Fire brigades must clear flooded underpasses, cellars and yards where their pump trucks cannot drive. A fleet supplier is fitting out flood trucks and needs a tracked drainage pump robot for each one. It drives down the truck's ramp, goes through mud and shallow water, puts its intake into deeper water and sends the flow back through a hose. The operator stands well away. Crews service it themselves at the depot with hand tools, so wearing parts must come off without cutting.

If oil or electricity fails, the robot must stay where it stands and hold its pose. No hand may reach moving pump parts through the intake.

The truck's power unit and its 50 m tether exist already. The maker is a steel fabrication and machine shop without press tools or permanent moulds; it can order castings from simple wooden patterns.

| Need | Target or limit |
|---|---|
| Volume | 60 a year |
| Flow | at least 400 m³/h at 10 m head |
| Solids | passes 25 mm |
| Intake over an edge | 300 mm below the ground it stands on, 500 mm ahead of the tracks |
| Driving | at least 25 m/min; climbs and holds on a 15° ramp |
| Wading | 500 mm |
| Ground pressure | at most 15 kPa |
| Truck bay | 2,250 long, 1,700 wide, 1,650 mm high |
| Mass without tether | at most 1,100 kg |
| Water side | holds 2.5 bar |
| Air | -10 to 50 °C, outdoors, wet |
| Oil for the pump | 210 bar, 90 L/min, with return and case drain |
| Oil for motions | 160 bar, 30 L/min, with return |
| Electricity | 24 V |
| Tether couplings | flat-face, ISO 16028 |
| Discharge | lay-flat hose, 250 mm |

## Design

**What the water and the ramp ask for**

At 1,100 kg, the 15° ramp takes 2.8 kN and rolling in mud about 1.0 kN. At 2.5 bar, the water pushes a 250 mm pipe apart with 0.25 × π/4 × 250² = 12.3 kN. These loads, and the weight of a pump held far out, size most of the machine.

**Getting the intake over the edge**

1. **The pump goes into the water.** A pump on the deck with a suction hose would need priming and would draw air in shallow water. A submerged pump primes itself, but its weight hangs on a boom.

2. **The boom tilts 35° and reaches out in two stages.** A carriage slides 390 mm in the boom, and a pipe telescopes 500 mm from the carriage. Together they put the grid's middle 348 mm below the ground and 574 mm ahead of the tracks. The 300 mm target alone needs 807 mm of travel. In one stage, the longer pipe would make the robot about 2,260 mm long, too much for the bay.

3. **The pump shaft leans 45° to the pipe.** Upright, the motor's ports would stand at 740 + 660 + 335 × cos 20° = 1,715 mm, above the bay's 1,650. In line with the pipe, the mouth would still face well forward at full tilt. At 45° the shaft ends within 10° of vertical, so the mouth lies nearly flat over the floor.

**Holding the boom against weight and water**

4. **Two 50/30 cylinders lift the boom.** At 70 bar they push 27.5 kN. Their lever is 257 mm when level but only 97 mm at full tilt, which leaves 2.7 kN m, or 2.5 after friction. I estimate the need there, fully run out, at 2.2 kN m: 170 kg of head and water at 1.16 m, plus the carriage. That margin is thin: the head must be weighed before release, and the lift's reducer set above 70 bar if needed.

5. **Two 50/30 cylinders move the telescope.** At 60 bar they pull in with 2 × 1,257 mm² × 6 MPa = 15.1 kN, against 12.3 kN of water thrust and about 1.0 kN of the head's own weight at full tilt. Two 40/25 cylinders move the carriage and pull 15.3 kN at 100 bar. Lock valves hold all six cylinders.

6. **The carriage runs on acetal pads in two 120 × 55 × 6 channels.** Shims behind and on top of each pad take up the error of the welded boom, so the channels' running faces need no machining.

7. **The inner pipe runs in two guide rings.** It is 250 mm 6061 tube, turned to size, then polished and hard anodised. Each ring has a wiper, a seal and a wear band, and both bands lie in grease between the seals. At full stroke the pipe's straight end still covers the rear wiper.

**Turning 90 L/min into flow**

8. **A 63 cm³ motor drives the pump directly at 1,400 rpm.** It takes 63 × 1.4 = 88 L/min. The design point is 480 m³/h at 13 m, which is 17 kW in the water, for 170 N m or 25 kW at the shaft. The motor gives 190 N m.

9. **The impeller is half open, with four vanes.** A closed wheel would need a second shroud and a wear ring. This one runs over a replaceable iron cone with a gap of 0.8 mm, measured along the shaft, and a thicker shim restores the gap as the vanes wear. Seven guide vanes take out the swirl.

10. **The grid is a honeycomb with cells 28 mm across flats.** A foot keeps it 50 mm off the floor. The intake bell is 112 mm long: at 102 mm, the vanes would start only about 119 mm behind the grid's outer face with the thickest shim, 1 mm too near for a hand.

**Driving in mud**

11. **Two rubber belts, 280 mm wide, lie on the ground over 1,395 mm.** At 1,100 kg that gives 10.8 kN / 0.78 m² = 13.8 kPa.

12. **Each sprocket has a 250 cm³ orbital motor at 1:1.** A fast motor with a gearbox would add another oil-filled unit under water. Rated 450 N m on a 186 mm pitch radius gives 4.8 kN for the pair, which leaves 1.0 kN on the ramp for dragging hoses. The sprocket's load goes through two taper roller bearings, not through the motor.

13. **The idler recoils against a caged spring.** It is set at 6.8 kN, over twice the belt's peak pull of 3.0 kN, and reaches 13 kN after 40 mm. A screwed sleeve moves the whole cage by up to 25 mm, so tightening the belt leaves the preload alone.

**Oil, signals and loose hoses**

14. **The valve box stands on the left fender.** Its floor is 512 mm above ground, and a float switch trips at about 605. The sealed board case sits higher still.

15. **The hoses of the pump and the telescope run in two drag chains; those of the lift and slide cylinders run outside them, with slack.** The pump's three lines use the upper chain, and the telescope's two use the deck chain. No two of the five tether couplers are alike, so lines cannot be crossed. Wire strops take the tether's pull.

16. **Losing 24 V centres the valves.** Spring brakes then hold the tracks: 2 × 700 N m / 0.186 m = 7.5 kN against 2.8 kN on the ramp.

**Making 60 a year**

- Frames, boom and carriage: S355 plate, laser-cut and welded, with sawn channel and tube. The track frames are welded in a jig.
- Bores that must line up, in the pivots and guide rings, are finished after welding.
- Fenders, covers and hood: 304 sheet, cut, folded or rolled, so there are no press tools.
- Pump casing and diffuser: A356, sand cast. The impeller is cast in 316 and the wear plate in ductile iron. Each needs only patterns and cores.
- Shafts and pins: 420 stainless, turned, with ground journals on the shafts.
- Bought: belts, motors, cylinders, valves, bearings, seals, coupling, drag chains, couplers, radio and hoses.

**Assembly and service**

1. Pin the lift cylinders to the centre frame. Shim the carriage into the boom, set the boom down on the frame and pin it.
2. Build each track frame with its drive, spring and idler. Bolt it on and add the rollers.
3. Wind the idlers back and fit the belts, then brackets, fenders and valve box. Clip the long hoses in place while the boom is still open from above.
4. Clamp in the outer pipe and fit the pump's couplers and rigid tubes. Build the pump, push its pipe in and fit the telescope cylinders.
5. Add the chains, the tubes on the deck and the other hoses; flush and test; close the hood and side covers.

To change a belt, the crew takes off the side cover, props up the fender with its hoses attached and unbolts three brackets.

**Check against the brief**

| Target | Verdict |
|---|---|
| 60 a year | Met: no press tools or permanent moulds |
| Wearing parts off without cutting | Missed for bearings and bushes: belts lift off, and sprockets, rollers, pads, impeller and wear plate unbolt, but bearings and bushes need a press, which is no hand tool. A hand-screwed puller with sleeves must be worked out and tried on them before release, one more tool for each depot |
| 400 m³/h at 10 m | To be tested; designed for 480 at 13 m |
| 25 mm solids | To be tested; grid cells are 28 mm |
| Hand protection | Met as drawn: with the thickest shim, vanes start about 129 mm behind the grid's outer face, and 120 is needed. Before release, the distance must be measured with that shim. The coupling turns behind open windows in the lantern, which need covers |
| 300 mm down, 500 ahead | Met: 348 and 574 mm; lifting back from there to be tested |
| 25 m/min | Met: 155°/s gives 30 m/min |
| 15° ramp | Holding met: 7.5 kN against 2.8 kN. Climbing to be tested: 4.8 kN against 3.8 kN leaves 1.0 kN for hose drag, which a full tether may use up. That drag must be worked out before release; above 1.0 kN, larger track motors are needed |
| Holding without power | Met by track brakes, 7.5 kN against 2.8 kN, and lock valves: the cylinders move their loads at 60 to 100 bar and are built for 180 |
| Wading 500 mm | Met for the electrics, which stand above 512 mm; the seals of wheels and drives are to be tested |
| 15 kPa | Met as the mean pressure: 13.8 kPa at the mass limit; the front bears more when the boom is out, and how much is still to be worked out |
| Bay | Met: about 2,014 × 1,514 × 1,461 mm in 2,250 × 1,700 × 1,650 |
| 1,100 kg | To be weighed; planned at 850 kg, while adding up the pieces gives about 910 without hoses and oil |
| 2.5 bar | To be pressure tested; pulling in against the thrust leaves 1.8 kN for friction, and if the guide rings take more, the reducer must go above 60 bar |
| -10 to 50 °C | To be tested; frost needs thinner oil, or the long case drain builds up pressure; the buyer must be asked for HV32 |
| Supply, couplings and hose | Met: ISO 16028 couplers, a tail for 250 mm hose, 24 V coils, tracks at 13 of 30 L/min. The pump needs about 188 of 210 bar but, with 1.8 L/min of case drain, all 90 L/min: its speed is to be tested |
| Operator well away | To be tested: radio remote, pose judged by eye; if that fails, the boom needs sensors |

The model lacks the hand-screwed puller and the lantern's covers.

**Weak spots**

- On level ground at full tilt, the foot lands after about 140 mm of travel. The full reach only helps over an edge.
- The boom has no position sensors, so the operator judges its pose by eye.
- Flow is limited by the truck's 90 L/min.

design.py (build123d, millimetres) builds the pieces and their assembly, and ends with product, the parts list, where each made piece names the folder of its shop programs. Its other words: bodies: what moves as one, the first standing still; joins: how the copies of a body hold; joints: a tree, each at 0 in the pose drawn; stops: copies that meet at the end of a range; loops: pins that close a linkage; couples: gears, screws, belts and cables; rolls: how it runs on the floor; springs: their two ends; cables: drawn only; order: each copy with the way it comes from, and how far; show: about six seconds of the product at work; along: threaded on before the wire is fixed; yearly: how many are made in a year; spec: the ratings, loads, sizes and flows of such a product; drives: what moves each axis; tools: tool points with their payload; tolerances: datums, sizes and fits that matter, by piece. Part 1 of 6:

FILE: design.py
"""Tracked drainage pump robot: the pump end is at -x, the valve box stands on the left (-y) fender."""
import math
from collections import defaultdict
from functools import cache

from build123d import *


# ---------------------------------------------------------------- tracks (v: outward from the middle of a track)
BELT_PITCH, BELT_LINKS, TEETH = 90, 44, 13
BELT_W, BELT_IN, BELT_OUT, LUG_H, HORN_H = 280, 175, 200, 35, 22
LUG_PHASE = -20  # of the first lug, along the belt
PITCH_R = TEETH * BELT_PITCH / math.tau
WHEEL_X = (BELT_LINKS - TEETH) * BELT_PITCH / 4
WHEEL_Z = BELT_OUT + LUG_H
TRACK_Y = 595
WHEEL_T, TOOTH_R = 20, 196
CHEEK_GAP, INNER_T, OUTER_T = 160, 12, 5
CHEEK_Y = TRACK_Y - CHEEK_GAP / 2 - INNER_T  # inboard face of the inner cheek
# The cheeks and two flanges make one box from wheel to wheel. It houses the recoil spring, forks round the idler, and flares round the final drive
FLANGE_GAP, FLANGE_T, FLANGE_END_X, FLANGE_TIP_W = 130, 5, 765, 25
FLARE_X, FLARE, FLARE_R, FLARE_L, FLARE_FULL_L = -430, 7, 10, 320, 66
IDLER_SLOT_X, WHEEL_ROOM = 478, 20  # where the fork begins, and how far the flanges keep from the middle of a wheel
FLANGE_OPENING, FLANGE_OPENING_X = (130, 70), (-260, -70, 340)  # let mud out
CHEEK_Z = (WHEEL_Z - 80, WHEEL_Z + 80)  # the cheeks stand past the flanges, for the fillets
CHEEK_OPENING, CHEEK_OPENING_X, SPANNER_WINDOW = (200, 76), (-70, 400), (62, 214)
ROLLER_D, ROLLER_W, ROLLER_WAIST, TREAD_W = 100, 136, 48, 28
ROLLER_Z = WHEEL_Z - BELT_IN + ROLLER_D / 2
ROLLERS = [(-400 + 220 * k, ROLLER_Z) for k in range(5)] + [(40, 2 * WHEEL_Z - ROLLER_Z)]
BALL_D, BALL_OD, BALL_W = 20, 47, 14  # 6204
WHEEL_SEAL, COLLAR_L, SEAL_IN = (30, 52, 10), 18, 4  # a cassette seal on a collar, so far before each bearing
ROLLER_PLAY, AXLE_SLOT, AXLE_WASHER = 1, BALL_D + 0.5, (36, 6)  # a roller is screwed to the inner cheek, and has play at the outer one
ROLLER_V = (CHEEK_GAP - ROLLER_PLAY) / 2 - COLLAR_L - BALL_W  # the inner face of a roller's bearings
ROLLER_AXLE_END = (CHEEK_GAP + ROLLER_PLAY) / 2 + OUTER_T + 0.6
HUB_D, AXLE_D, SEAL_BOSS_D = 70, 26, 64
FORK_T, FORK_H, FORK_BACK_X, FORK_BACK_T = 8, 60, 492, 20
FORK_GAP = CHEEK_GAP - 2 * FORK_T - 2
IDLER_V, IDLER_AXLE_END = FORK_GAP / 2 - COLLAR_L - BALL_W, FORK_GAP / 2 + FORK_T - 1
GUIDE_L, GUIDE_H, KEEPER_D, KEEPER_T = 40, 30, 60, 6
INNER_GUIDE_T, OUTER_GUIDE_T = INNER_T + 2, OUTER_T + 2
# The rod's nut cages the spring, and draws the idler back to change the belt. The sleeve, screwed through the abutment,
# shifts the caged spring to tighten the belt
RECOIL, TAKE_UP = 40, 25
ABUTMENT_X, ABUTMENT_T, SEAT_D, SEAT_T = 220, 20, 78, 12
SPRING_OD, SPRING_WIRE, SPRING_COILS, SPRING_FREE = 120, 18, 6.5, 280  # 6.8 kN as fitted, over twice the belt's peak pull, and 13 kN at full recoil
SPRING_X = (256, FORK_BACK_X)
SLEEVE_THREAD, SLEEVE_L, SLEEVE_NECK, SLEEVE_PILOT, JAM_NUT = (36, 2), 75, (32, 14), (28, 8), (55, 14)
SLEEVE_X = SPRING_X[0] - SEAT_T - SLEEVE_L
# The nut goes on whole while the spring is still free, and is wound up, greased, before the idler goes in. Stripped in the reverse order, the spring is free before the nut leaves the rod
ROD_L, ROD_HOLE = 420, 21

# final drive, along v
TAPER_D, TAPER_OD, TAPER_W, TAPER_V = 50, 80, 20, (-42, -122)  # 32010, and the backs of its two inner rings
HUB_FLANGE_D, HUB_FLANGE_V, HUB_PILOT, HUB_BOLT_R, HUB_BOLTS = 125, -28, 70, 50, 8
DRIVE_SEAL, SHAFT_CAP = (60, 85, 10), (40, 7)
RECESS_D, RECESS_DEPTH, SPIGOT_RING = 88, 1.5, (83, 2)  # for an O-ring round a spigot
OIL_PLUG_V, OIL_PLUG_ANGLES = -133, (45, 225)
HOUSING_D, HOUSING_NOSE_V, HOUSING_FLANGE_D, HOUSING_FLANGE_T, HOUSING_BOLT_R = 130, -30, 184, 14, 80
MOTOR_V, MOTOR_PILOT, MOTOR_BOLT_R, MOTOR_SHAFT, MOTOR_FLANGE_T = -150, 82.55, 53.2, 32, 18  # SAE A
SHAFT_END_V, MOTOR_PORTS_V, RELEASE_V, RELEASE_Y = -138, -300, -225, 24
SPLINE_TEETH, SPLINE_PITCH_D, SPLINE_BORE, SPLINE_L = 14, 29.6, 27.5, 50  # ANSI B92.1, 12/24 DP, 30 degrees
BRAKE_VALVE_AT, BRAKE_VALVE, BRAKE_VALVE_BOLTS = (-445, 333), (112, 84, 62), (-40, 40)

# side covers and fenders
HALF_W = 750
COVER_R, COVER_T, RIM_W, RIM_GAP = 156, 2, 6, 1  # the belt's edge passes 7 inside the rim when the idler recoils
COVER_SCREWS = [(-430, 364), (560, 364), (-667, 108), (-7, 108), (673, 108)]
WASHER_M8, WASHER_M12, WASHER_M16 = (8.4, 16, 1.6), (13, 24, 2.5), (17, 30, 3)
STANDOFF_D, STANDOFF_PEG = 20, 10
STANDOFF_L = HALF_W - COVER_T - TRACK_Y - CHEEK_GAP / 2 - OUTER_T
DECK_Z, DECK_T, DECK_IN, DECK_FLAT, DECK_R, DECK_SWEEP, SKIRT_H = 509, 2.5, 315, 790, 205, 54.5, 86
DECK_UNDER = DECK_Z - DECK_T
BRACKET_X, BRACKET_T, BRACKET_SCREW_Y = (-645, 112, 662), 20, (361, 490, 671)
FOOT, FOOT_Z, FOOT_SCREW_X = (84, 50, 10), 350, 28  # the brackets are screwed on, and come off for a change of belt

# ---------------------------------------------------------------- centre frame and boom
CROSS_X, CROSS_W, CROSS_WALL, CROSS_FLANGE_T = (-290, 150), 80, 4, 10
CROSS_FLANGE, CROSS_BOLTS = (150, 130), [(x, z) for x in (-56, 56) for z in (-46, 46)]
PLATE_T = 10  # stands, pivot plates and lugs
STAND_Y, LEVER_T = 270, 15
STAND_FOOT, TOW_EYE = 165, (648, 485)
PIVOT, TILT = (-254, 585), 35
PIVOT_D, PIVOT_PLAY, PIVOT_HEAD_D, PIVOT_HEAD_T, PIVOT_SCREW_R = 30, 0.06, 66, 8, 24
BOSS_D, BOSS_L, BUSH_OD, BUSH_L = 64, 18, 34, 15
BOSS_LIP = (BOSS_L - BUSH_L) / 2
PIVOT_PLATE_Y = (STAND_Y - 15, STAND_Y + 15)
BEAM_X, BEAM_Y, BEAM_Z, BEAM_H, BEAM_W, BEAM_T = (-860, 640), 305, 668, 120, 55, 6
BEAM_MID = BEAM_Z + BEAM_H / 2
TIE_D, TIE_WALL, TIE_L, TIE_RING = 70, 5, 606, 47
LEVER_TIE, ANCHOR_TIE, REAR_TIE = (-127, 430), (510, 470), (587, 555)
LUG_REACH, LUG_R, LEVER_LUG_ANGLE, ANCHOR_LUG_ANGLE = 80, 28, -76, 186
PIN_D, PIN_HEAD, PIN_PLAY, EYE_W, CLIP_GROOVE = 25, (42, 5), 0.3, 30, 23.9
LUG_Y = EYE_W / 2 + 1 + PLATE_T / 2  # from the middle of an eye to the middle of its lugs
PIN_GRIP = 2 * LUG_Y + PLATE_T
PIN_SHIM = (PIN_D + 0.1, 35, 2)  # under the circlip, chosen from 0 to 3 for the width of the welded lugs
LIFT_Y, LIFT_CLOSED, LIFT_STROKE = 100, 415, 150
SLIDE_Y, SLIDE, SLIDE_CLOSED = 190, 390, 590
SLIDE_BASE = (REAR_TIE[0] - LUG_REACH, REAR_TIE[1])
SLIDE_EYE = (SLIDE_BASE[0] - SLIDE_CLOSED, REAR_TIE[1])
STOP_L, STOP_W, STOP_H, STOP_Y, STOP_SCREW_Y = 20, 48, 100, 274, (263, 285)
STOP_GAP = 5  # the cylinders end the travel; the stops only keep the carriage in when these are unpinned
ROOT_CLEAR = 7  # chamfer on what lies in a beam's corners: it clears a root radius of 12

# ---------------------------------------------------------------- carriage and telescopic pipe
SIDE_Y, SIDE_T = 243, 8
UPRIGHT_X, UPRIGHT_BOLT_Z = (-522, 0), (816, 940)
PAD_L, PAD_PLAY, PAD_BOLT_X, PAD_BORE = 100, 0.4, 28, 22
PAD_SLEEVE_D, PAD_FLANGE = 24, (32, 4)  # the screws clamp steel sleeves, not the plastic
SHIM_T = 2  # chosen from 0.5 to 4 for the width of the welded boom
# Each pad has a cap between two lips. The shim under it is chosen from 0.5 to 5.5, for 0.8 of play at the tightest place of its run in the welded and painted channel
PAD_H, PAD_CAP_T, CAP_SHIM_T, PAD_LIP = BEAM_H - 2 * BEAM_T - 2 * PAD_PLAY, 15, 3, (10, 8)
CAP_SEAT, PAD_CAP_L, CAP_SCREW_SUNK = PAD_H / 2 - PAD_CAP_T - CAP_SHIM_T, PAD_L - 2 * PAD_LIP[0] - 0.4, 9
PAD_X = (BEAM_X[0] + STOP_L + 2 * STOP_GAP + SLIDE + PAD_L / 2, 380)
PAD_T = BEAM_Y - BEAM_T - PAD_PLAY - SHIM_T - SIDE_Y - SIDE_T / 2
STOP_X = (BEAM_X[0] + STOP_GAP + STOP_L / 2, PAD_X[1] + PAD_L / 2 + STOP_GAP + STOP_L / 2)
SADDLE_X, SADDLE_T, SADDLE_SLIT, SADDLE_SCREW_Y, CAP_EAR, CAP_TOP = (0, 500), 20, 4, 168, 30, 160
SADDLE_DEEP = 100
PIPE_Z, OUTER_D, OUTER_WALL, INNER_D, INNER_WALL = 740, 273, 4, 250, 3
RING_X, RING_D, RING_L, SOCKET = (-110, 170), 296, 80, 8
WIPER, PIPE_SEAL, WEAR_BAND = (11, 7, 262), (23, 16, 270), (43, 25, 255.6)  # start, width and groove diameter in a guide ring
PIPE_PLAY, RING_BORE = 0.6, 253  # in the wear bands, and between the grooves. The inner pipe is turned, and both rings are bored in line after welding
TAIL_X, INNER_END, LEAD_IN = 790, 747, (7, 15)  # the inner pipe's end is tapered so long and so steep, to enter the seals
RAM_Y, RAM_Z, RAM_BASE_X, RAM_NOSE_X, RAM_EYE_X, TELESCOPE = 209, 888, 35, -628, -703, 500
RAM_VALVE_X, RAM_PORT_Y = (-279, -186), 20
# Flat-face couplers, ISO 16028, no two alike, so that a hose fits its own port only: thread, pitch and length of the stud, hexagon, nose, sleeve (a socket has one), length
COUPLERS = {"Pressure nipple": (36, 2, 42, 41, 30, 0, 80), "Return socket": (36, 2, 42, 41, 30, 46, 95), "Drain socket": (26, 1.5, 38, 36, 27, 42, 85),
            "Box supply nipple": (24, 1.5, 32, 32, 24.5, 0, 68), "Box return socket": (24, 1.5, 32, 32, 24.5, 38, 78)}
COUPLER_NUTS = {36: (46, 12), 26: (36, 8), 24: (32, 10)}  # across flats and height
COUPLER_X, COUPLER_Y = SADDLE_X[1] + SADDLE_T / 2 + PLATE_T, 165
COUPLER_AT = {"Pressure nipple": (COUPLER_Y, 929), "Return socket": (COUPLER_Y, 869), "Drain socket": (COUPLER_Y + 20, 808)}
# The pump's three hoses hang in a mesh grip on a strop from a lug of the carriage, so their slack is the same in every pose
TETHER_LUG_Y, TETHER_EYE, TETHER_GRIP = SIDE_Y - (SIDE_T + PLATE_T) / 2, (570, 858), (1600, 660)
TETHER_Y, TETHER_OVER, TETHER_SAG = 192, (990, 680), (1280, 460)  # they run between the pipe and the right beam, and hang behind the rear tie even with the carriage right out

# ---------------------------------------------------------------- pump (w: up its shaft, from where that meets the pipe's axis)
PUMP_X, PUMP_LEAN = -724, 45
ELBOW = [(-106, -106, 45, 183), (-78, -78, 45, 183), (-38, -39, 37.5, 184), (17, -6, 29, 180), (95, 7, 19, 166),
         (200, 5, 8, 147), (297, 1, 1, 136), (380, 0, 0, 133), (460, 0, 0, 133)]  # x, z, lean and radius of each section
CASING_WALL = 8
INLET_W, INLET_R, INLET_T, INLET_BOLT_R, INLET_BOLTS, INLET_RING_R = -158, 208, 28, 195, 12, 183
OUTLET_X, OUTLET_R, OUTLET_T, OUTLET_BOLT_R, OUTLET_BOLTS, OUTLET_RING_R = 469, 158, 22, 146, 8, 133
CORD, GROOVE_W, GROOVE_DEPTH = 4, 5.4, 3.1  # O-rings in faces
NECK_R, NECK_W, NECK_BOLT_R, REGISTER = 82, 305, 57, 35
EAR_Z, EAR_BOLT_X, EAR_DOWEL_X, EAR_WIDE, DOWEL = 755, 19, 50, 40, (20, 35)  # the dowels take the telescope's force, and the screws hold the lugs on
EAR_Y = RAM_Y + PIN_GRIP / 2 - PLATE_T
PIPE_FLANGE_T = 12
WEAR_T, WEAR_REGISTER, WEAR_WALL = 12, (354, 6), 8
EYE_D, THROAT_W, CONE_D, CONE_SEAT = 192, -154, 326, (334, 12)  # the wear plate's cone opens at 45 degrees, and the diffuser slips over its rim
BELL_R, BELL_NECK_R, BELL_H, BELL_T, BELL_MOUTH, BELL_SUNK, BELL_BEND = 197, 165, 112, 3, 362, 3, 14
# The grid is a honeycomb over the whole mouth. What passes it passes between all vanes, and a hand does not reach them (ISO 13857: 120 behind a round hole of 40)
GRID_T, GRID_HOLE, GRID_PITCH, GRID_RIM = 5, 28, 33, 6
STAND_OFF, STAND_OFF_SWEEP = 50, 60  # a foot on the rim's low side keeps the grid off the floor
GRID_BOLT_R, BELL_SEAT_W = 111, INLET_W - WEAR_T + BELL_SUNK
GRID_W = BELL_SEAT_W - BELL_H - GRID_T
SPACER_D, SPACER_WALL, SHAFT_D = 14, 2.5, 48
# A mixed-flow wheel, turning clockwise as seen from the motor, and guide vanes that take the swirl out: 480 m3/h at 13 m, 170 N m at 1400 rpm
VANES, VANE_T, VANE_FILLET, TIP_GAP = 4, (6, 8, 8, 8, 6), 2, 0.8  # the gap to the cone is measured along the shaft, and set by the shim
TIP_R, TIP_ANGLES, ROOT_R, ROOT_ANGLES = (98, 146), (19, 34), (40, 104), (41, 44)  # at the leading and the trailing edge; angles from the circumference
DISC_D, DISC_W, DISC_T = 222, (-126, -65), 8  # the cone that carries the vanes, from the hub to its rim
IMPELLER_HUB_D, IMPELLER_BORE, IMPELLER_HUB_W, IMPELLER_SHIM_T = 60, 30, (-134, -42), 2  # the shim is chosen from 0 to 4, and made thicker as the vanes wear
SEAL_SLEEVE_D, SEAL_SLEEVE_W = 50, IMPELLER_HUB_W[1] + IMPELLER_SHIM_T
SHOULDER_W = SEAL_SLEEVE_W + 1  # the shaft's shoulder stands back, so that the impeller always clamps the seal's sleeve and the lower bearing
GUIDE_VANES, GUIDE_VANE_T, GUIDE_ANGLES, DIFFUSER_WALL, DIFFUSER_FLOOR = 7, (5, 7, 7, 6, 5), (21, 80), 6, 12
SHROUD, SHROUD_W, SHROUD_RISE = (165, -45), (-97, 38), (-3, 28)  # radius and middle of its dome, its ends, and where on the dome the guide vanes begin and end
NAVE, NAVE_FOOT_W, NAVE_RISE = (DISC_D / 2, -62), -56, (16, 55)  # the same for the dome inside
COLUMN_D, COLUMN_BORE, COLUMN_W, COLUMN_FLANGE_T = 96, 60, 45, 15
GLAND_D, GLAND_L, GLAND_FLANGE_T, GLAND_BOLT_R = 64, 79, 12, 40.5
GLAND_SPIGOT, GLAND_RING, GLAND_RING_W = 10, (63, 3), COLUMN_W + 6  # an O-ring seals the gland's spigot in the column's bore, behind all the screw holes
NAVE_TOP_W = COLUMN_W - GLAND_FLANGE_T
JOURNAL, TOP_OD, TOP_W, LOW_OD, LOW_W, LOW_FLOAT = 40, 80, 18, 68, 15, 1  # 7208 and 6008, whose outer ring floats
LANTERN_W = NECK_W + COLUMN_FLANGE_T
TOP_BEARING_W, LOW_BEARING_W = LANTERN_W - 6 - 2 * TOP_W, COLUMN_W + GLAND_SPIGOT + LOW_FLOAT
LANTERN_D, LANTERN_BORE, LANTERN_FLOOR = 158, 130, 20
LANTERN_FLANGE_D, LANTERN_FLANGE_T, LANTERN_BOLT_R, LANTERN_BOLT_SUNK = 190, 18, 85, 45  # sunk in the adapter, and screwed from above
WINDOW_W, WINDOW_WIDE, WINDOW_R = (345, 412), 112, 11
TOP_SEAL = (35, 52, 10)
ADAPTER, ADAPTER_W = 200, (432, 530)
PUMP_PILOT, PUMP_BOLT_R, PUMP_SHAFT, PUMP_FLANGE_T = 140, 90, 35, 22  # ISO 3019-2, 140 B4
SHAFT_TOP_W, COUPLING_D, COUPLING_HUB, COUPLING_GAP, SPIDER_T = 421, 80, (70, 45), 24, 18  # a jaw coupling, size 38
KEY_W, KEY_H, KEY_IN, KEY_OUT = 10, 8, 5, 3.3  # DIN 6885, shaft of 35
TOP_KEY, LOW_KEY = (398, 40), (-88, 63)  # middle and length
KINK_W, KINK, PORT_FACE, PORT_U, PORT_Y, DRAIN_ALONG = 660, 20, 335, -20, 34, (75, 160)

# ---------------------------------------------------------------- drag chains, tubes and valve box
TOP_CHAIN = dict(start=(55, 929), pitch=80, high=76, wide=136, headings=[0] * 5 + [24, 52, 80, 110, 133, 147, 158, 169, 173, 175], free=range(1, 14))
DECK_CHAIN = dict(start=(-237, DECK_Z + 28.5), pitch=50, high=54, wide=65, headings=[0] * 11 + [9 + 18 * k for k in range(10)], free=range(6, 21))
DECK_CHAIN_Y, CHAIN_END, CHAIN_SCREW_X, CHAIN_SCREW_Y, CAP_SCREW_Y = -352.5, 50, 38, 14, 30
TUBE_D, TUBE_WALL, TUBE_R, TUBE_PITCH = 15, 1.5, 32, 29
LINE_D, LINE_WALL, LINE_R, LINE_TURN_X, LINE_END_X = 25, 3, 45, (-185, -225), (-95, -135)  # the pump motor's two tubes turn forward of the top chain, and their unions stand one behind the other
CHAIN_UNION, DRAIN_UNION = 10, 18  # every hose unscrews at both ends
# ISO 8434-1, 10L, 15L, 18L and 25S: thread, pitch, across flats, length, length of thread, tube in the stud
TUBE_NUTS = {CHAIN_UNION: (16, 1.5, 19, 18, 9, 7), TUBE_D: (22, 1.5, 27, 17, 12, 7), DRAIN_UNION: (26, 1.5, 32, 23, 12, 7.5), LINE_D: (36, 2, 46, 26, 16, 12)}
FERRULES = {CHAIN_UNION: (19, 45), TUBE_D: (19, 40), DRAIN_UNION: (30, 55), LINE_D: (36, 75)}  # diameter of a hose's crimped ferrule, and how far from the union it ends
STUD_L, STUD_SOCKET, HOSE_ELBOW = 19, 6, (36, 56)  # a stud that is welded on a small tube, and the two legs of an elbow that screws on it
CLAMP_L, CLAMP_W, CLAMP_H, CLAMP_PLATE_T = 30, 56, 20, 3
LINE_CLAMP_W, LINE_CLAMP_H, LINE_CLAMP_PLATE_T, LINE_CLAMP_X, LINE_BRACKET_T = 110, 24, 5, 100, 20
LINE_Z = [z for _, z in COUPLER_AT.values()][:2]
LINE_CLAMP = (LINE_CLAMP_X, COUPLER_Y + LINE_CLAMP_H, sum(LINE_Z) / 2)
DECK_CLAMP, DECK_TUBE_FRONT, DECK_LEG_PITCH = (-224, -491.5), -350, 40
RISER_X, RISER_CLAMP_Z, RISER_TOP, RISER_PLATE_T = 100, 930, 1005, 4
RISER_FOOT, RISER_SPLAY, ARM_T = 55, {-1: -45, 1: -28}, 15  # the risers' feet spread toward the deck chain's mouth, for the spanner
BOX_X, BOX_Y, BOX_Z, HOOD_T, BASE_T = (124, 648), (-740, -428), (521, 930), 2, 3
FLOOR_Z, WALL_Y = DECK_Z + BASE_T, BOX_Y[1] - HOOD_T - BASE_T  # inside faces of the base
BULKHEAD_T, BULKHEAD_Y, BULKHEAD_TOP = 6, (-725, -500), 880
BOX_COUPLERS, BOX_SOCKET = {"Box supply nipple": (-630, 830), "Box return socket": (-570, 830)}, (-600, 650)
HOOD_REAR_SCREWS, HOOD_SIDE_SCREWS = [(-700, 705), (-520, 705)], [(170, 640), (600, 640)]
HOSE_X, HOSE_Z, HOSE_SLOT = (530, 555, 580, 605), (540, 576), (512, 623)
WORK_HOSE, STAND_CLIP, STAND_CLIP_RISE, PIVOT_CLIP_RISE = 13, (390, 320), 30, 40  # clips hold the long hoses off the stands' lower edges, and out of the carriage's way
HOSE_CLIP_D, HOSE_CLIP_W, HOSE_CLIP_LEGS, HOSE_CLIP_REACH = 19, 20, 2, 22  # over the loop, across the band, through both legs, and from screw to hose
SLOT_WIDE, SLOT_R, DECK_SLOT_Y, TRIM_LIP, TRIM_T = 64, 14, -372, 6, 2
BANK_X, BANK_Y, BANK_H, BANK_FOOT = (180, 448), (-690, -460), 75, 10
# The deck tubes' ports stand one over the other on a post at the bank's front, where a spanner swings freely once the hood is off
BANK_STUD_X, BANK_STUD_Y, BANK_STUD_Z, BANK_STUD_L, POST_T = 151, -580, {-1: 685, 1: 625}, 26, 36
FEED_PORT = (433, 612)
BANK_BOLTS = [(x, y) for x in (205, 410) for y in (BANK_Y[0] - 12, BANK_Y[1] + 10)]
SECTION_X, COIL_Y, PLUG_Z = [203 + 48 * k for k in range(5)], (-660, -490), 690
CASE_AT, CASE, CASE_WALL, CASE_EAR, LID_T = (300, 850), (256, 116, 46), 3, 140, 4
BOARD, BOARD_T, BOARD_LIFT = (226, 84), 1.6, 9
BOARD_HOLES = [(x, y) for x in (-107, -42.5, 42.5, 107) for y in (-20, 36)]
TERMINAL_X, TERMINAL_Y, GLAND_Z = [-102 + 17 * k for k in range(13)], -36, 15
RAIL, RAIL_PITCH = (20, 8, 104), 80
AERIAL_AT, AERIAL_L, AERIAL_THREAD = (575, -460), 200, (10, 1)
RECEIVER = (40, 45)
FLOAT_AT, TRANSDUCER_AT = (475, 615), (BANK_X[1] - 70, BANK_Y[0], 560)

SEAL_GRIP = 0.4  # of a cassette seal's rubber faces, on the shaft and in the bore
TIGHT, SLIP, RELIEF = 0.015, 0.04, 3  # on a bearing's seat (k5, M7), in a keyed sleeve, and the groove that ends a fine thread
COARSE = {3: 0.5, 4: 0.7, 5: 0.8, 6: 1, 8: 1.25, 10: 1.5, 12: 1.75, 16: 2, 20: 2.5}
WELD_NUT = {6: (11, 5, 8), 8: (14, 6.5, 10.5)}  # DIN 929: across flats, height, hole in the sheet
CLEAR = {3: 3.4, 5: 5.5, 6: 6.6, 8: 9, 10: 11, 12: 13.5, 16: 17.5, 20: 22}
X, Y, Z = Vector(1, 0, 0), Vector(0, 1, 0), Vector(0, 0, 1)
ON_FLOOR = (Align.CENTER, Align.CENTER, Align.MIN)


# ================================================================ sketches and holes
def polar(r, degrees, about=(0, 0)):
    return about[0] + r * math.cos(math.radians(degrees)), about[1] + r * math.sin(math.radians(degrees))


def circle_of(r, count, start=0):
    return [polar(r, start + 360 * k / count) for k in range(count)]


def outline(*corners):
    """A sketch through corners (x, y), or (x, y, radius) where one is rounded."""
    with BuildSketch() as flat:
        Polygon(*[c[:2] for c in corners], align=None)
        for c in corners:
            if len(c) == 3:
                fillet(flat.vertices().sort_by_distance((c[0], c[1], 0))[0], c[2])
    return flat.sketch


def half_section(*corners):
    """A sketch to revolve about z, through corners (diameter, z), or (diameter, z, chamfer)."""
    with BuildSketch(Plane.XZ) as half:
        Polygon(*[(c[0] / 2, c[1]) for c in corners], align=None)
        for c in corners:
            if len(c) == 3:
                chamfer(half.vertices().sort_by_distance((c[0] / 2, c[1], 0))[0], c[2])
    return half.sketch


def link_shape(a, ra, b, rb):
    """Two circles and the tangents between them."""
    way = math.degrees(math.atan2(b[1] - a[1], b[0] - a[0]))
    off = math.degrees(math.acos((ra - rb) / math.dist(a, b)))
    with BuildSketch() as flat:
        with BuildLine():
            ThreePointArc(polar(ra, way + off, a), polar(-ra, way, a), polar(ra, way - off, a))
            Line(polar(ra, way - off, a), polar(rb, way - off, b))
            ThreePointArc(polar(rb, way - off, b), polar(rb, way, b), polar(rb, way + off, b))
            Line(polar(rb, way + off, b), polar(ra, way + off, a))
        make_face()
    return flat.sketch


def aim(at, way, across=None):
    """The place at a point whose z axis looks along a way."""
    way = Vector(way)
    return Location(Plane(Vector(at), z_dir=way, x_dir=across or (X if abs(way.X) < 1e-6 else Y)))


def hole(at, along, d, depth):
    return dict(at=tuple(Vector(at)), along=tuple(Vector(along)), d=d, depth=depth)


def tap(at, along, d, depth, through=False, pitch=None):
    """A tapped hole with so much full thread; a blind one is drilled three pitches deeper."""
    pitch = pitch or COARSE[d]
    return dict(hole(at, along, round(d - pitch + 0.01, 1), depth + (0 if through else 3 * pitch)), tap=d, tap_depth=depth, pitch=pitch, through=through)


def drilled(holes):
    """What a list of holes takes away."""
    with BuildPart() as room:
        for h in holes:
            with Locations(aim(h["at"], h["along"])):
                Cylinder(h["d"] / 2, h["depth"], align=ON_FLOOR)
                if "tap" in h:
                    Cylinder(h["tap"] / 2, h["tap_depth"], align=ON_FLOOR)
    return room.part


def threads_of(holes):
    return [{"male": False, "d": h["tap"], "pitch": h["pitch"], "from": h["at"], "to": Vector(h["at"]) + Vector(h["along"]) * h["tap_depth"]} for h in holes if "tap" in h]


def ring_groove(face, r):  # for an O-ring
    with BuildSketch(face) as groove:
        Circle(r + GROOVE_W / 2)
        Circle(r - GROOVE_W / 2, mode=Mode.SUBTRACT)
    return groove.sketch


def hose_slot(grow=0):
    with BuildSketch() as flat:
        RectangleRounded(HOSE_SLOT[1] - HOSE_SLOT[0] + 2 * grow, SLOT_WIDE + 2 * grow, SLOT_R + grow)
    return flat.sketch


def block(x, y, z):
    """A box between two values of each coordinate."""
    return Solid.make_box(abs(x[1] - x[0]), abs(y[1] - y[0]), abs(z[1] - z[0]), Plane((min(x), min(y), min(z))))


def rod(at, way, d, length):
    return Solid.make_cylinder(d / 2, length, Plane(aim(at, way)))


def hexagon(at, way, flats, length):
    with BuildPart() as nut:
        with BuildSketch(Plane(aim(at, way))):
            RegularPolygon(flats / 2, 6, major_radius=False)
        extrude(amount=length)
    return nut.part


def bent(corners, radius, d, bore=0):
    """A round tube through corners, with one radius in all its bends."""
    with BuildPart() as tube:
        with BuildLine() as path:
            FilletPolyline(*corners, radius=radius)
        with BuildSketch(Plane(Vector(corners[0]), z_dir=Vector(corners[1]) - Vector(corners[0]))):
            Circle(d / 2)
            if bore:
                Circle(bore / 2, mode=Mode.SUBTRACT)
        sweep(path=path.wire())
    return tube.part


def stock_tube(d, wall, length):
    with BuildPart() as tube:
        with BuildSketch():
            Circle(d / 2)
            Circle(d / 2 - wall, mode=Mode.SUBTRACT)
        extrude(amount=length)
    return tube.part


def stock_box(w, h, wall, length):
    with BuildPart() as tube:
        with BuildSketch():
            RectangleRounded(w, h, 2 * wall)
            RectangleRounded(w - 2 * wall, h - 2 * wall, wall, mode=Mode.SUBTRACT)
        extrude(amount=length)
    return tube.part


# ================================================================ track units
def on_belt(s):
    """The place s along the belt's pitch line, from under the idler forward: y looks outward, and the origin lies PITCH_R inside."""
    run, wrap = 2 * WHEEL_X, math.pi * PITCH_R
    half, s = divmod(s, run + wrap)
    return Rot(0, 0, 180 * half) * Pos(WHEEL_X - min(s, run), 0) * Rot(0, 0, 180 - math.degrees(max(s - run, 0) / PITCH_R))


@cache
def make_track_belt():
    links = [on_belt(LUG_PHASE + BELT_PITCH * k) for k in range(BELT_LINKS)]
    with BuildPart() as lug:
        with BuildSketch(Plane.XZ.offset(3 - BELT_OUT)), Locations((0, 78)):
            Rectangle(46, 122)
        with BuildSketch(Plane.XZ.offset(-BELT_OUT - LUG_H)), Locations((0, 66)):
            Rectangle(12, 88)
        loft()
    with BuildPart() as horns:  # of the steel cores
        for z in (14, -36):
            with BuildSketch(Plane.XY.offset(z)):
                Polygon((-14, BELT_IN + 2), (-7, BELT_IN - HORN_H), (7, BELT_IN - HORN_H), (14, BELT_IN + 2), align=None)
            extrude(amount=22)
    with BuildPart() as belt:
        with BuildSketch():
            SlotCenterToCenter(2 * WHEEL_X, 2 * BELT_OUT)
            SlotCenterToCenter(2 * WHEEL_X, 2 * BELT_IN, mode=Mode.SUBTRACT)
        extrude(amount=BELT_W / 2, both=True)
        with Locations(*[at * Rot(0, 180 * (k % 2), 0) for k, at in enumerate(links)]):  # the lugs stand left and right in turn
            add(lug.part)
        with Locations(*links):
            add(horns.part)
        with Locations(*[on_belt(LUG_PHASE + BELT_PITCH * (k + 0.5)) * Pos(0, PITCH_R) for k in range(BELT_LINKS)]):
            Box(54, 44, 26, mode=Mode.SUBTRACT)  # for the sprocket's teeth
    return belt.part


def axle_slot(long):  # open at +x, with a lead-in
    r = AXLE_SLOT / 2
    with BuildSketch() as flat:
        Circle(r)
        Polygon((0, -r), (long - 6, -r), (long + 4, -r - 5), (long + 4, r + 5), (long - 6, r), (0, r), align=None)
    return flat.sketch


def cheek_openings():
    """What both cheeks have: slots for the axles and the idler's guides, and scallops that let mud out."""
    with BuildSketch() as flat:
        for x, z in ROLLERS:
            with Locations(Pos(x, z) * Rot(0, 0, 90 if z > WHEEL_Z else -90)):
                add(axle_slot(26))
        with Locations((WHEEL_X + (TAKE_UP - RECOIL) / 2, WHEEL_Z)):
            Rectangle(GUIDE_L + TAKE_UP + RECOIL, GUIDE_H + 0.6)
        with Locations(*[((a[0] + b[0]) / 2, 50) for a, b in zip(ROLLERS[:4], ROLLERS[1:5])]):
            Circle(85)
    return flat.sketch


CROSS_SCREWS = [(x + dx, WHEEL_Z + dz) for x in CROSS_X for dx, dz in CROSS_BOLTS]
INNER_CHEEK_TAPS = ([tap((BRAKE_VALVE_AT[0] + x, BRAKE_VALVE_AT[1], INNER_T), -Z, 8, INNER_T, True) for x in BRAKE_VALVE_BOLTS]
                    + [tap((*p, INNER_T), -Z, 12, INNER_T, True) for p in CROSS_SCREWS + [(x + e * FOOT_SCREW_X, FOOT_Z) for x in BRACKET_X for e in (-1, 1)]])


@cache
def make_inner_cheek():
    low, high = CHEEK_Z
    with BuildPart() as cheek:
        with BuildSketch():
            add(outline((-800, 108, 80), (-670, 108, 60), (-500, 135, 60), (-440, 84, 30), (515, 84, 30), (585, low, 60), (775, low, 10), (775, high, 20), (715, 378, 15),
                        (610, 378, 15), (565, high, 40), (245, high, 40), (160, 386, 20), (0, 386, 20), (-40, high, 30), (-345, high, 30), (-375, 378, 15), (-800, 378, 90)))
            add(cheek_openings(), mode=Mode.SUBTRACT)
            with Locations((-WHEEL_X, WHEEL_Z)):
                Circle(HOUSING_D / 2 + 0.2, mode=Mode.SUBTRACT)
                with PolarLocations(HOUSING_BOLT_R, 6):
                    Circle(CLEAR[10] / 2, mode=Mode.SUBTRACT)
            with Locations(*[(x, WHEEL_Z) for x in CHEEK_OPENING_X]):
                SlotOverall(*CHEEK_OPENING, mode=Mode.SUBTRACT)
        extrude(amount=INNER_T)
        add(drilled(INNER_CHEEK_TAPS), mode=Mode.SUBTRACT)
    return cheek.part


@cache
def make_outer_cheek():
    (low, high), (front, rear) = CHEEK_Z, SPANNER_WINDOW
    with BuildPart() as cheek:
        with BuildSketch():
            add(outline((-692, 84, 20), (700, 84, 20), (775, low, 20), (775, high, 10), (615, high, 30), (580, 388, 18), (540, 388, 18), (505, high, 30),
                        (295, high, 30), (255, 335, 30), (102, 335, 20), (72, 386, 18), (8, 386, 18), (-32, high, 30), (-375, high, 30), (-410, 388, 18), (-450, 388, 18), (-505, high + 10, 15),
                        (-505, 132, 15), (-692, 132, 20)))
            add(cheek_openings(), mode=Mode.SUBTRACT)
            with Locations(*COVER_SCREWS):
                Circle(STANDOFF_PEG / 2 + 0.15, mode=Mode.SUBTRACT)
            with Locations(((front + rear) / 2, WHEEL_Z)):
                RectangleRounded(rear - front, 100, 20, mode=Mode.SUBTRACT)  # both nuts go in here, and spanners reach them and the sleeve
        extrude(amount=OUTER_T)
    return cheek.part


def track_flange(hand):
    """The top or bottom of a track's box; its rib for the final drive lies on the side of y that hand gives."""
    half, tip = CHEEK_GAP / 2, CHEEK_GAP / 2 - FLANGE_TIP_W
    bend = Axis((FLARE_X, 0, FLANGE_T + FLARE_R), Y)
    flare = Pos(bend.position) * Rot(0, FLARE, 0) * Pos(0, 0, -FLANGE_T - FLARE_R)
    prong = [(FLARE_X, half), (FLANGE_END_X, half), (FLANGE_END_X, tip, 10), (WHEEL_X - 130, WHEEL_ROOM, 60), (IDLER_SLOT_X, WHEEL_ROOM, 15)]
    rib = [(0, -half), (0, half), (-FLARE_L, half), (-FLARE_L, tip, 10), (90 - FLARE_L, WHEEL_ROOM, 60), (-FLARE_FULL_L, WHEEL_ROOM, 25), (-FLARE_FULL_L, -half)]
    with BuildPart() as flange:
        with BuildSketch():
            add(outline(*mirrored(prong)[::-1], *prong[::-1]))
            with Locations(*[(x, 0) for x in FLANGE_OPENING_X]):
                SlotOverall(*FLANGE_OPENING, mode=Mode.SUBTRACT)
        extrude(amount=FLANGE_T)
        revolve(flange.faces().sort_by(Axis.X)[0], bend, FLARE)
        with BuildSketch(flare):
            add(outline(*[(c[0], hand * c[1], *c[2:]) for c in rib[::hand]]))
        extrude(amount=FLANGE_T)
    return flange.part


@cache
def make_left_hand_track_flange():
    return track_flange(1)


@cache
def make_right_hand_track_flange():
    return track_flange(-1)


def rod_plate(wide, high, thick, holes):
    with BuildPart() as plate:
        Box(wide, high, thick, align=ON_FLOOR)
        add(drilled(holes), mode=Mode.SUBTRACT)
    return plate.part


ABUTMENT_TAPS = [tap((0, 0, ABUTMENT_T), -Z, SLEEVE_THREAD[0], ABUTMENT_T, True, SLEEVE_THREAD[1])]


@cache
def make_spring_abutment():
    return rod_plate(CHEEK_GAP, SPRING_OD, ABUTMENT_T, ABUTMENT_TAPS)


SLEEVE_HOLES = [hole((*polar(SLEEVE_NECK[0] / 2, a), SLEEVE_NECK[1] / 2), polar(-1, a), 6, 7) for a in range(20, 360, 45)]  # for a pin spanner


@cache
def make_tension_sleeve():
    d, (neck, neck_l), (pilot, pilot_l) = SLEEVE_THREAD[0], SLEEVE_NECK, SLEEVE_PILOT
    with BuildPart() as sleeve:
        revolve(half_section((ROD_HOLE, 0), (neck, 0, 0.5), (neck, neck_l), (d, neck_l, 1.5), (d, SLEEVE_L), (pilot, SLEEVE_L), (pilot, SLEEVE_L + pilot_l, 1), (ROD_HOLE, SLEEVE_L + pilot_l)), Axis.Z)
        add(drilled(SLEEVE_HOLES), mode=Mode.SUBTRACT)
    return sleeve.part


@cache
def make_spring_plate():
    return stock_tube(SPRING_OD, (SPRING_OD - SLEEVE_PILOT[0] - 0.5) / 2, SEAT_T)


FORK_BACK_TAPS = [tap((0, 0, FORK_BACK_T), -Z, 20, FORK_BACK_T, True)]


@cache
def make_fork_back():
    return rod_plate(FORK_GAP, SPRING_OD, FORK_BACK_T, FORK_BACK_TAPS)


@cache
def make_fork_leg():
    back = FORK_BACK_X - WHEEL_X - 10
    with BuildPart() as leg:
        with BuildSketch():
            add(outline((back, -FORK_H / 2), (24, -FORK_H / 2, 10), (24, FORK_H / 2, 10), (back, FORK_H / 2)))
            add(axle_slot(24), mode=Mode.SUBTRACT)
        extrude(amount=FORK_T)
    return leg.part


def guide_holes(thick):
    return [hole((0, 0, thick), -Z, CLEAR[10], thick)]


@cache
def make_inner_fork_guide():
    return rod_plate(GUIDE_L, GUIDE_H, INNER_GUIDE_T, guide_holes(INNER_GUIDE_T))


@cache
def make_outer_fork_guide():
    return rod_plate(GUIDE_L, GUIDE_H, OUTER_GUIDE_T, guide_holes(OUTER_GUIDE_T))


@cache
def make_guide_keeper():  # reaches over the slot, so that both cheeks take a side load on the idler
    return stock_tube(KEEPER_D, (KEEPER_D - CLEAR[10]) / 2, KEEPER_T)


@cache
def make_axle_washer():  # thick enough to bridge the slot
    return stock_tube(AXLE_WASHER[0], (AXLE_WASHER[0] - CLEAR[10]) / 2, AXLE_WASHER[1])


@cache
def make_spring_seat():  # centres an end of the spring
    return stock_tube(SEAT_D, (SEAT_D - ROD_HOLE) / 2, SEAT_T)


@cache
def make_recoil_spring():
    return stock_tube(SPRING_OD, SPRING_WIRE, SPRING_X[1] - SPRING_X[0])


STANDOFF_TAPS = [tap((0, 0, STANDOFF_L), -Z, 8, 18)]


@cache
def make_cover_standoff():
    with BuildPart() as post:
        revolve(half_section((0, -4), (STANDOFF_PEG, -4, 0.5), (STANDOFF_PEG, 0), (STANDOFF_D, 0), (STANDOFF_D, STANDOFF_L, 0.5), (0, STANDOFF_L)), Axis.Z)
        add(drilled(STANDOFF_TAPS), mode=Mode.SUBTRACT)
    return post.part


ARM_TIP_Y, ARM_DEEP = 690, (26, 14)
BRACKET_TAPS = [tap((y, DECK_UNDER, BRACKET_T / 2), -Y, 8, deep, through) for y, deep, through in zip(BRACKET_SCREW_Y, (17, ARM_DEEP[0], ARM_DEEP[1] + 2), (False, True, True))]


@cache
def make_fender_bracket():  # reaches round the belt's inner edge, and tapers so that the gap over the lugs opens outward
    edge, foot, (arm, tip) = TRACK_Y - BELT_W / 2 - 10, CHEEK_Y - FOOT[2], [DECK_UNDER - deep for deep in ARM_DEEP]
    low, high = FOOT_Z - 22, FOOT_Z + 22
    with BuildPart() as bracket:
        extrude(outline((foot, low), (foot, high), (edge, high, 8), (edge, arm, 8), (ARM_TIP_Y, tip, 8), (ARM_TIP_Y, DECK_UNDER), (340, DECK_UNDER),
                        (340, arm, 8), (edge - 32, arm - 14, 20), (edge - 32, low, 40)), BRACKET_T)
        add(drilled(BRACKET_TAPS), mode=Mode.SUBTRACT)
    return bracket.part


@cache
def make_bracket_foot():
    return rod_plate(*FOOT, [hole((e * FOOT_SCREW_X, 0, 0), Z, CLEAR[12], FOOT[2]) for e in (-1, 1)])


def hub_end(v):
    return v + BALL_W + SEAL_IN + WHEEL_SEAL[2] + 1


def bearing_bore(v):
    """The bore of a roller or hub from +z to -z: at each end a seal's seat and a bearing's, whose shoulder at v touches the outer ring only."""
    seal = v + BALL_W + SEAL_IN
    half = [(WHEEL_SEAL[1], hub_end(v), 0.8), (WHEEL_SEAL[1], seal), (BALL_OD - TIGHT, seal, 0.5), (BALL_OD - TIGHT, v), (41, v), (41, v - 2), (32, v - 2)]
    return half + mirrored(half)


def mirrored(corners):
    return [(c[0], -c[1], *c[2:]) for c in corners[::-1]]


@cache
def make_track_roller():
    end, inner = ROLLER_W / 2, ROLLER_W / 2 - TREAD_W
    half = [(ROLLER_WAIST, inner), (ROLLER_D, inner), (ROLLER_D, end, 2), (SEAL_BOSS_D, end), (SEAL_BOSS_D, hub_end(ROLLER_V), 1)]
    with BuildPart() as roller:
        revolve(half_section(*mirrored(half), *half, *bearing_bore(ROLLER_V)), Axis.Z)
    return roller.part


@cache
def make_idler_hub():
    end = hub_end(IDLER_V)
    with BuildPart() as hub:
        revolve(half_section((HUB_D + 8, -end, 1), (HUB_D + 8, -WHEEL_T / 2), (HUB_D, -WHEEL_T / 2), (HUB_D, end, 1), *bearing_bore(IDLER_V)), Axis.Z)
    return hub.part


def axle_taps(end):
    return [tap((0, 0, s * end), -s * Z, 10, 26) for s in (1, -1)]


def axle(v, end):
    half = [(AXLE_D, v), (BALL_D, v), (BALL_D, end, 0.8), (0, end)]
    with BuildPart() as pin:
        revolve(half_section(*mirrored(half), *half), Axis.Z)
        add(drilled(axle_taps(end)), mode=Mode.SUBTRACT)
    return pin.part


@cache
def make_roller_axle():
    return axle(ROLLER_V, ROLLER_AXLE_END)


@cache
def make_idler_axle():
    return axle(IDLER_V, IDLER_AXLE_END)


COLLAR_BORE = BALL_D - 2 * TIGHT


@cache
def make_seal_collar():  # is pressed on the axle against a bearing's inner ring, and carries the seal
    with BuildPart() as ring:
        revolve(half_section((COLLAR_BORE, 0, 0.5), (AXLE_D, 0), (AXLE_D, 1), (WHEEL_SEAL[0], 2), (WHEEL_SEAL[0], COLLAR_L, 1), (COLLAR_BORE, COLLAR_L)), Axis.Z)
    return ring.part


@cache
def make_idler_disc():
    with BuildPart() as disc:
        with BuildSketch():
            Circle(BELT_IN)
            Circle(HUB_D / 2 + 0.2, mode=Mode.SUBTRACT)
            with PolarLocations(108, 6):
                Circle(43, mode=Mode.SUBTRACT)
        extrude(amount=WHEEL_T)
    return disc.part


SPROCKET_HOLES = [hole((*p, WHEEL_T), -Z, CLEAR[12], WHEEL_T) for p in circle_of(HUB_BOLT_R, HUB_BOLTS)]


@cache
def make_sprocket():
    first = -90 - math.degrees((LUG_PHASE + BELT_PITCH / 2 - 2 * WHEEL_X) / PITCH_R)
    with BuildPart() as wheel:
        with BuildSketch():
            Circle(BELT_IN)
            with PolarLocations(0, TEETH, first):
                add(outline((BELT_IN - 6, -24), (TOOTH_R, -11, 6), (TOOTH_R, 11, 6), (BELT_IN - 6, 24)))
            Circle(HUB_PILOT / 2 + 0.15, mode=Mode.SUBTRACT)
            with PolarLocations(114, 6, 30):
                Circle(39, mode=Mode.SUBTRACT)
        extrude(amount=WHEEL_T)
        add(drilled(SPROCKET_HOLES), mode=Mode.SUBTRACT)
    return wheel.part


DRIVE_SHAFT_TAPS = [tap((*p, -WHEEL_T / 2), -Z, 12, -WHEEL_T / 2 - HUB_FLANGE_V, True) for p in circle_of(HUB_BOLT_R, HUB_BOLTS)]
SPLINE_V = (SHAFT_END_V, SHAFT_END_V + SPLINE_L)
DRIVE_THREAD_V = (SHAFT_END_V, TAPER_V[1] - 1)


def spline_corners(root, tip, play=0):
    """The outline of a splined shaft between two diameters; its involute flanks are straight"""
    half = lambda d: 90 / SPLINE_TEETH + math.degrees(((SPLINE_PITCH_D - d) / 2 * math.tan(math.radians(30)) - play) / (d / 2))
    return [polar(d / 2, 360 * k / SPLINE_TEETH + e * half(d)) for k in range(SPLINE_TEETH) for d, e in ((root, -1), (tip, -1), (tip, 1), (root, 1))]


HUB_SPLINE = spline_corners(SPLINE_BORE - 0.2, MOTOR_SHAFT - 0.2)

@cache
def make_drive_shaft():
    face, end, journal = -WHEEL_T / 2, DRIVE_THREAD_V[1], TAPER_D + TIGHT
    with BuildPart() as shaft:
        revolve(half_section((SPLINE_BORE, SHAFT_END_V, 1), (TAPER_D, SHAFT_END_V, 1.2), (TAPER_D, end), (TAPER_D - 2.4, end), (TAPER_D - 2.4, end + RELIEF), (journal, end + RELIEF),
                             (journal, TAPER_V[0]), (DRIVE_SEAL[0], TAPER_V[0], 1), (DRIVE_SEAL[0], HUB_FLANGE_V),
                             (HUB_FLANGE_D, HUB_FLANGE_V, 1), (HUB_FLANGE_D, face), (HUB_PILOT, face), (HUB_PILOT, -face - 1, 1), (SHAFT_CAP[0], -face - 1, 0.8),
                             (SHAFT_CAP[0], SPLINE_V[1]), (SPLINE_BORE, SPLINE_V[1])), Axis.Z)
        extrude(Plane.XY.offset(SHAFT_END_V) * outline(*HUB_SPLINE), SPLINE_L, mode=Mode.SUBTRACT)
        add(drilled(DRIVE_SHAFT_TAPS), mode=Mode.SUBTRACT)
    return shaft.part


HOUSING_TAPS = ([tap((*p, HOUSING_FLANGE_T - CHEEK_GAP / 2), -Z, 10, HOUSING_FLANGE_T, True) for p in circle_of(HOUSING_BOLT_R, 6)]
                + [tap((*p, MOTOR_V), Z, 12, 26) for p in circle_of(MOTOR_BOLT_R, 4)])
OIL_PORTS = [tap((*polar(HOUSING_D / 2, a), OIL_PLUG_V), polar(-1, a), 10, (HOUSING_D - TAPER_OD) / 2 + 1, True, 1) for a in OIL_PLUG_ANGLES]  # to fill and to drain


DRIVE_SEAL_V = HOUSING_NOSE_V - 1 - DRIVE_SEAL[2]


@cache
def make_drive_housing():
    cup = TAPER_OD - 2 * TIGHT
    seat, outer, inner = -CHEEK_GAP / 2, TAPER_V[0] - TAPER_W, TAPER_V[1] + TAPER_W
    with BuildPart() as housing:
        revolve(half_section((RECESS_D, MOTOR_V), (HOUSING_D, MOTOR_V, 1), (HOUSING_D, seat), (HOUSING_FLANGE_D, seat), (HOUSING_FLANGE_D, seat + HOUSING_FLANGE_T, 1),
                             (100, seat + HOUSING_FLANGE_T), (100, HOUSING_NOSE_V, 1), (DRIVE_SEAL[1], HOUSING_NOSE_V, 0.8), (DRIVE_SEAL[1], DRIVE_SEAL_V),
                             (cup, DRIVE_SEAL_V, 0.8), (cup, outer), (72, outer), (72, inner), (cup, inner),
                             (cup, MOTOR_V + 10, 0.8), (MOTOR_PILOT + 0.05, MOTOR_V + 10), (MOTOR_PILOT + 0.05, MOTOR_V + RECESS_DEPTH, 0.3), (RECESS_D, MOTOR_V + RECESS_DEPTH)), Axis.Z)
        add(drilled(HOUSING_TAPS + OIL_PORTS), mode=Mode.SUBTRACT)
    return housing.part


@cache
def make_side_cover():
    with BuildPart() as cover:
        with BuildSketch():
            with Locations((0, WHEEL_Z)):
                SlotCenterToCenter(2 * WHEEL_X, 2 * COVER_R)
            with Locations(*COVER_SCREWS):
                Circle(10 / 2, mode=Mode.SUBTRACT)
        extrude(amount=COVER_T)
    return cover.part


@cache
def make_cover_rim():
    with BuildPart() as rim:
        with BuildSketch():
            SlotCenterToCenter(2 * WHEEL_X, 2 * COVER_R)
            SlotCenterToCenter(2 * WHEEL_X, 2 * (COVER_R - COVER_T), mode=Mode.SUBTRACT)
            with Locations((0, -COVER_R)):
                Rectangle(RIM_GAP, 10, mode=Mode.SUBTRACT)  # the butt joint
        extrude(amount=RIM_W)
    return rim.part


# ================================================================ fenders
def fender_curve(radius):
    """The deck's line at a radius, from the front tip over the top to the rear tip."""
    front, rear = (-DECK_FLAT, DECK_Z - DECK_R), (DECK_FLAT, DECK_Z - DECK_R)
    with BuildLine() as line:
        CenterArc(front, radius, 90, DECK_SWEEP)
        Line(polar(radius, 90, front), polar(radius, 90, rear))
        CenterArc(rear, radius, 90, -DECK_SWEEP)
    return line.line


def fender_deck(s, holes, slot=False):
    tips = [[polar(r, 90 - e * DECK_SWEEP, (e * DECK_FLAT, DECK_Z - DECK_R)) for r in (DECK_R, DECK_R - DECK_T)] for e in (-1, 1)]
    with BuildPart() as deck:
        with BuildSketch(Plane.XZ.offset(-s * (HALF_W + DECK_IN) / 2)):
            with BuildLine():
                add(fender_curve(DECK_R))
                add(fender_curve(DECK_R - DECK_T))
                for tip in tips:
                    Line(*tip)
            make_face()
        extrude(amount=(HALF_W - DECK_IN) / 2, both=True)
        with BuildSketch(Plane.XY.offset(DECK_Z)):
            for x, y, d in holes:
                with Locations((x, y)):
                    Circle(d / 2)
            if slot:
                with Locations((sum(HOSE_SLOT) / 2, DECK_SLOT_Y)):
                    add(hose_slot())
        extrude(amount=-DECK_T, mode=Mode.SUBTRACT)
    return deck.part


BASE_SCREWS = [(x, -y) for x in BRACKET_X[1:] for y in BRACKET_SCREW_Y[1:]]
DECK_SCREWS = {-1: [(BRACKET_X[0], -y) for y in BRACKET_SCREW_Y[::2]] + [(BRACKET_X[2], -BRACKET_SCREW_Y[0])], 1: [(x, y) for x in BRACKET_X for y in BRACKET_SCREW_Y[::2]]}
DECK_CHAIN_SCREWS = [(DECK_CHAIN["start"][0] - CHAIN_SCREW_X, DECK_CHAIN_Y + e * CHAIN_SCREW_Y) for e in (-1, 1)]
DECK_NUTS = {8: BANK_BOLTS + [DECK_CLAMP], 6: DECK_CHAIN_SCREWS}


@cache
def make_left_fender_deck():
    return fender_deck(-1, [(*p, 10) for p in DECK_SCREWS[-1] + BASE_SCREWS] + [(*p, WELD_NUT[d][2]) for d, spots in DECK_NUTS.items() for p in spots], slot=True)


@cache
def make_right_fender_deck():
    return fender_deck(1, [(*p, 10) for p in DECK_SCREWS[1]])


@cache
def make_fender_skirt():
    with BuildPart() as skirt:
        with BuildSketch():
            with Locations((0, DECK_Z - DECK_R)):
                SlotCenterToCenter(2 * DECK_FLAT, 2 * (DECK_R - DECK_T))
            with Locations((0, DECK_Z - SKIRT_H)):
                Rectangle(3 * DECK_FLAT, 2 * DECK_R, align=(Align.CENTER, Align.MAX), mode=Mode.SUBTRACT)
        extrude(amount=DECK_T)
    return skirt.part


# ================================================================ centre frame
@cache
def make_cross_tube():
    return stock_box(CROSS_W, CROSS_W, CROSS_WALL, 2 * (CHEEK_Y - CROSS_FLANGE_T))


@cache
def make_cross_flange():
    with BuildPart() as flange:
        with BuildSketch():
            RectangleRounded(*CROSS_FLANGE, 15)
            Circle(25, mode=Mode.SUBTRACT)  # vents the tube
            with Locations(*CROSS_BOLTS):
                Circle(CLEAR[12] / 2, mode=Mode.SUBTRACT)
        extrude(amount=CROSS_FLANGE_T)
    return flange.part


STAND_TAPS = [tap((*STAND_CLIP, PLATE_T), -Z, 8, PLATE_T, True)]


@cache
def make_boom_stand():
    under_beam = polar(BEAM_Z - PIVOT[1], 90 + TILT, PIVOT)  # at full tilt the beam lies on the sloping front
    slope = [polar(t, 180 + TILT, under_beam) for t in (60, 218)]
    rest = REAR_TIE[1] - TIE_D / 2  # when level, the rear tie tube lies here
    with BuildPart() as stand:
        with BuildSketch():
            add(outline((-360, STAND_FOOT, 20), (215, STAND_FOOT, 40), (615, 450, 30), (682, 450, 30), (682, rest, 30), (465, rest, 30), (215, 335, 80), (-170, 335, 40),
                        (-208, 600, 40), (PIVOT[0], 636, 40), slope[0], (*slope[1], 15), (slope[1][0], 490, 30), (-360, 300, 60)))
            add(outline((-420, 492, 15), (-320, 345, 15), (-240, 345, 15), (-254, 492, 15)), mode=Mode.SUBTRACT)
            with Locations(*[(x, WHEEL_Z) for x in CROSS_X]):
                RectangleRounded(CROSS_W + 0.4, CROSS_W + 0.4, 2 * CROSS_WALL, mode=Mode.SUBTRACT)
            with Locations((sum(CROSS_X) / 2, 250)):
                SlotOverall(280, 70, mode=Mode.SUBTRACT)
            with Locations(TOW_EYE):
                Circle(13, mode=Mode.SUBTRACT)  # for the shackle of the tether's grip, or of a sling
            with Locations(PIVOT):
                Circle(BOSS_D / 2 + 0.2, mode=Mode.SUBTRACT)
            with Locations(ANCHOR_TIE):
                Circle(TIE_D / 2 + 0.2, mode=Mode.SUBTRACT)
        extrude(amount=PLATE_T)
        add(drilled(STAND_TAPS), mode=Mode.SUBTRACT)
    return stand.part


@cache
def make_pivot_boss(stock=0):
    seat = BUSH_OD - 2 * stock
    with BuildPart() as boss:
        revolve(half_section((PIVOT_D + 1, 0), (BOSS_D, 0, 1), (BOSS_D, BOSS_L, 1), (seat, BOSS_L, 0.8 + stock), (seat, BOSS_LIP), (PIVOT_D + 1, BOSS_LIP)), Axis.Z)
    return boss.part


@cache
def make_tie_tube():
    return stock_tube(TIE_D, TIE_WALL, TIE_L)


@cache
def make_cylinder_lug():
    with BuildPart() as lug:
        with BuildSketch():
            add(link_shape((0, 0), TIE_RING, (LUG_REACH, 0), LUG_R))
            Circle(TIE_D / 2 + 0.2, mode=Mode.SUBTRACT)
            with Locations((LUG_REACH, 0)):
                Circle((PIN_D + PIN_PLAY) / 2, mode=Mode.SUBTRACT)
        extrude(amount=PLATE_T)
    return lug.part


# ================================================================ boom
def beam_holes(s):
    return [hole((x, s * y, BEAM_Z), Z, CLEAR[10], BEAM_T) for x in STOP_X for y in STOP_SCREW_Y]


def boom_beam(s):  # the channel's root radii are left off
    with BuildPart() as beam:
        with BuildSketch(Plane.YZ.offset(BEAM_X[0])):
            with Locations((s * (BEAM_Y - BEAM_W / 2), BEAM_MID)):
                Rectangle(BEAM_W, BEAM_H)
                with Locations((-s * BEAM_T, 0)):
                    Rectangle(BEAM_W, BEAM_H - 2 * BEAM_T, mode=Mode.SUBTRACT)
        extrude(amount=BEAM_X[1] - BEAM_X[0])
        add(drilled(beam_holes(s)), mode=Mode.SUBTRACT)
    return beam.part


@cache
def make_left_beam():
    return boom_beam(-1)


@cache
def make_right_beam():
    return boom_beam(1)


PIVOT_SCREWS = circle_of(PIVOT_SCREW_R, 2, 90)
PIVOT_PLATE_TAPS = [tap((PIVOT[0] + x, PIVOT[1] + z, PLATE_T), -Z, 8, PLATE_T, True) for x, z in PIVOT_SCREWS]


@cache
def make_pivot_plate():
    with BuildPart() as plate:
        with BuildSketch():
            add(outline((-425, BEAM_Z), (-425, 648), (-300, 620, 20), (-300, 540, 40), (-222, 540, 40), (-130, 648), (-130, BEAM_Z)))
            with Locations(PIVOT):
                Circle((PIVOT_D + PIN_PLAY) / 2, mode=Mode.SUBTRACT)
        extrude(amount=PLATE_T)
        add(drilled(PIVOT_PLATE_TAPS), mode=Mode.SUBTRACT)
    return plate.part


def hanger(top, tie, thick):
    """A plate from the underside of the beam down round a tie tube."""
    x, z = tie
    with BuildPart() as plate:
        with BuildSketch():
            add(outline((top[0], BEAM_Z), (x - TIE_RING, z), (x - TIE_RING, z - TIE_RING, 42), (x + TIE_RING, z - TIE_RING, 42), (x + TIE_RING, z), (top[1], BEAM_Z)))
            with Locations(tie):
                Circle(TIE_D / 2 + 0.2, mode=Mode.SUBTRACT)
        extrude(amount=thick)
    return plate.part
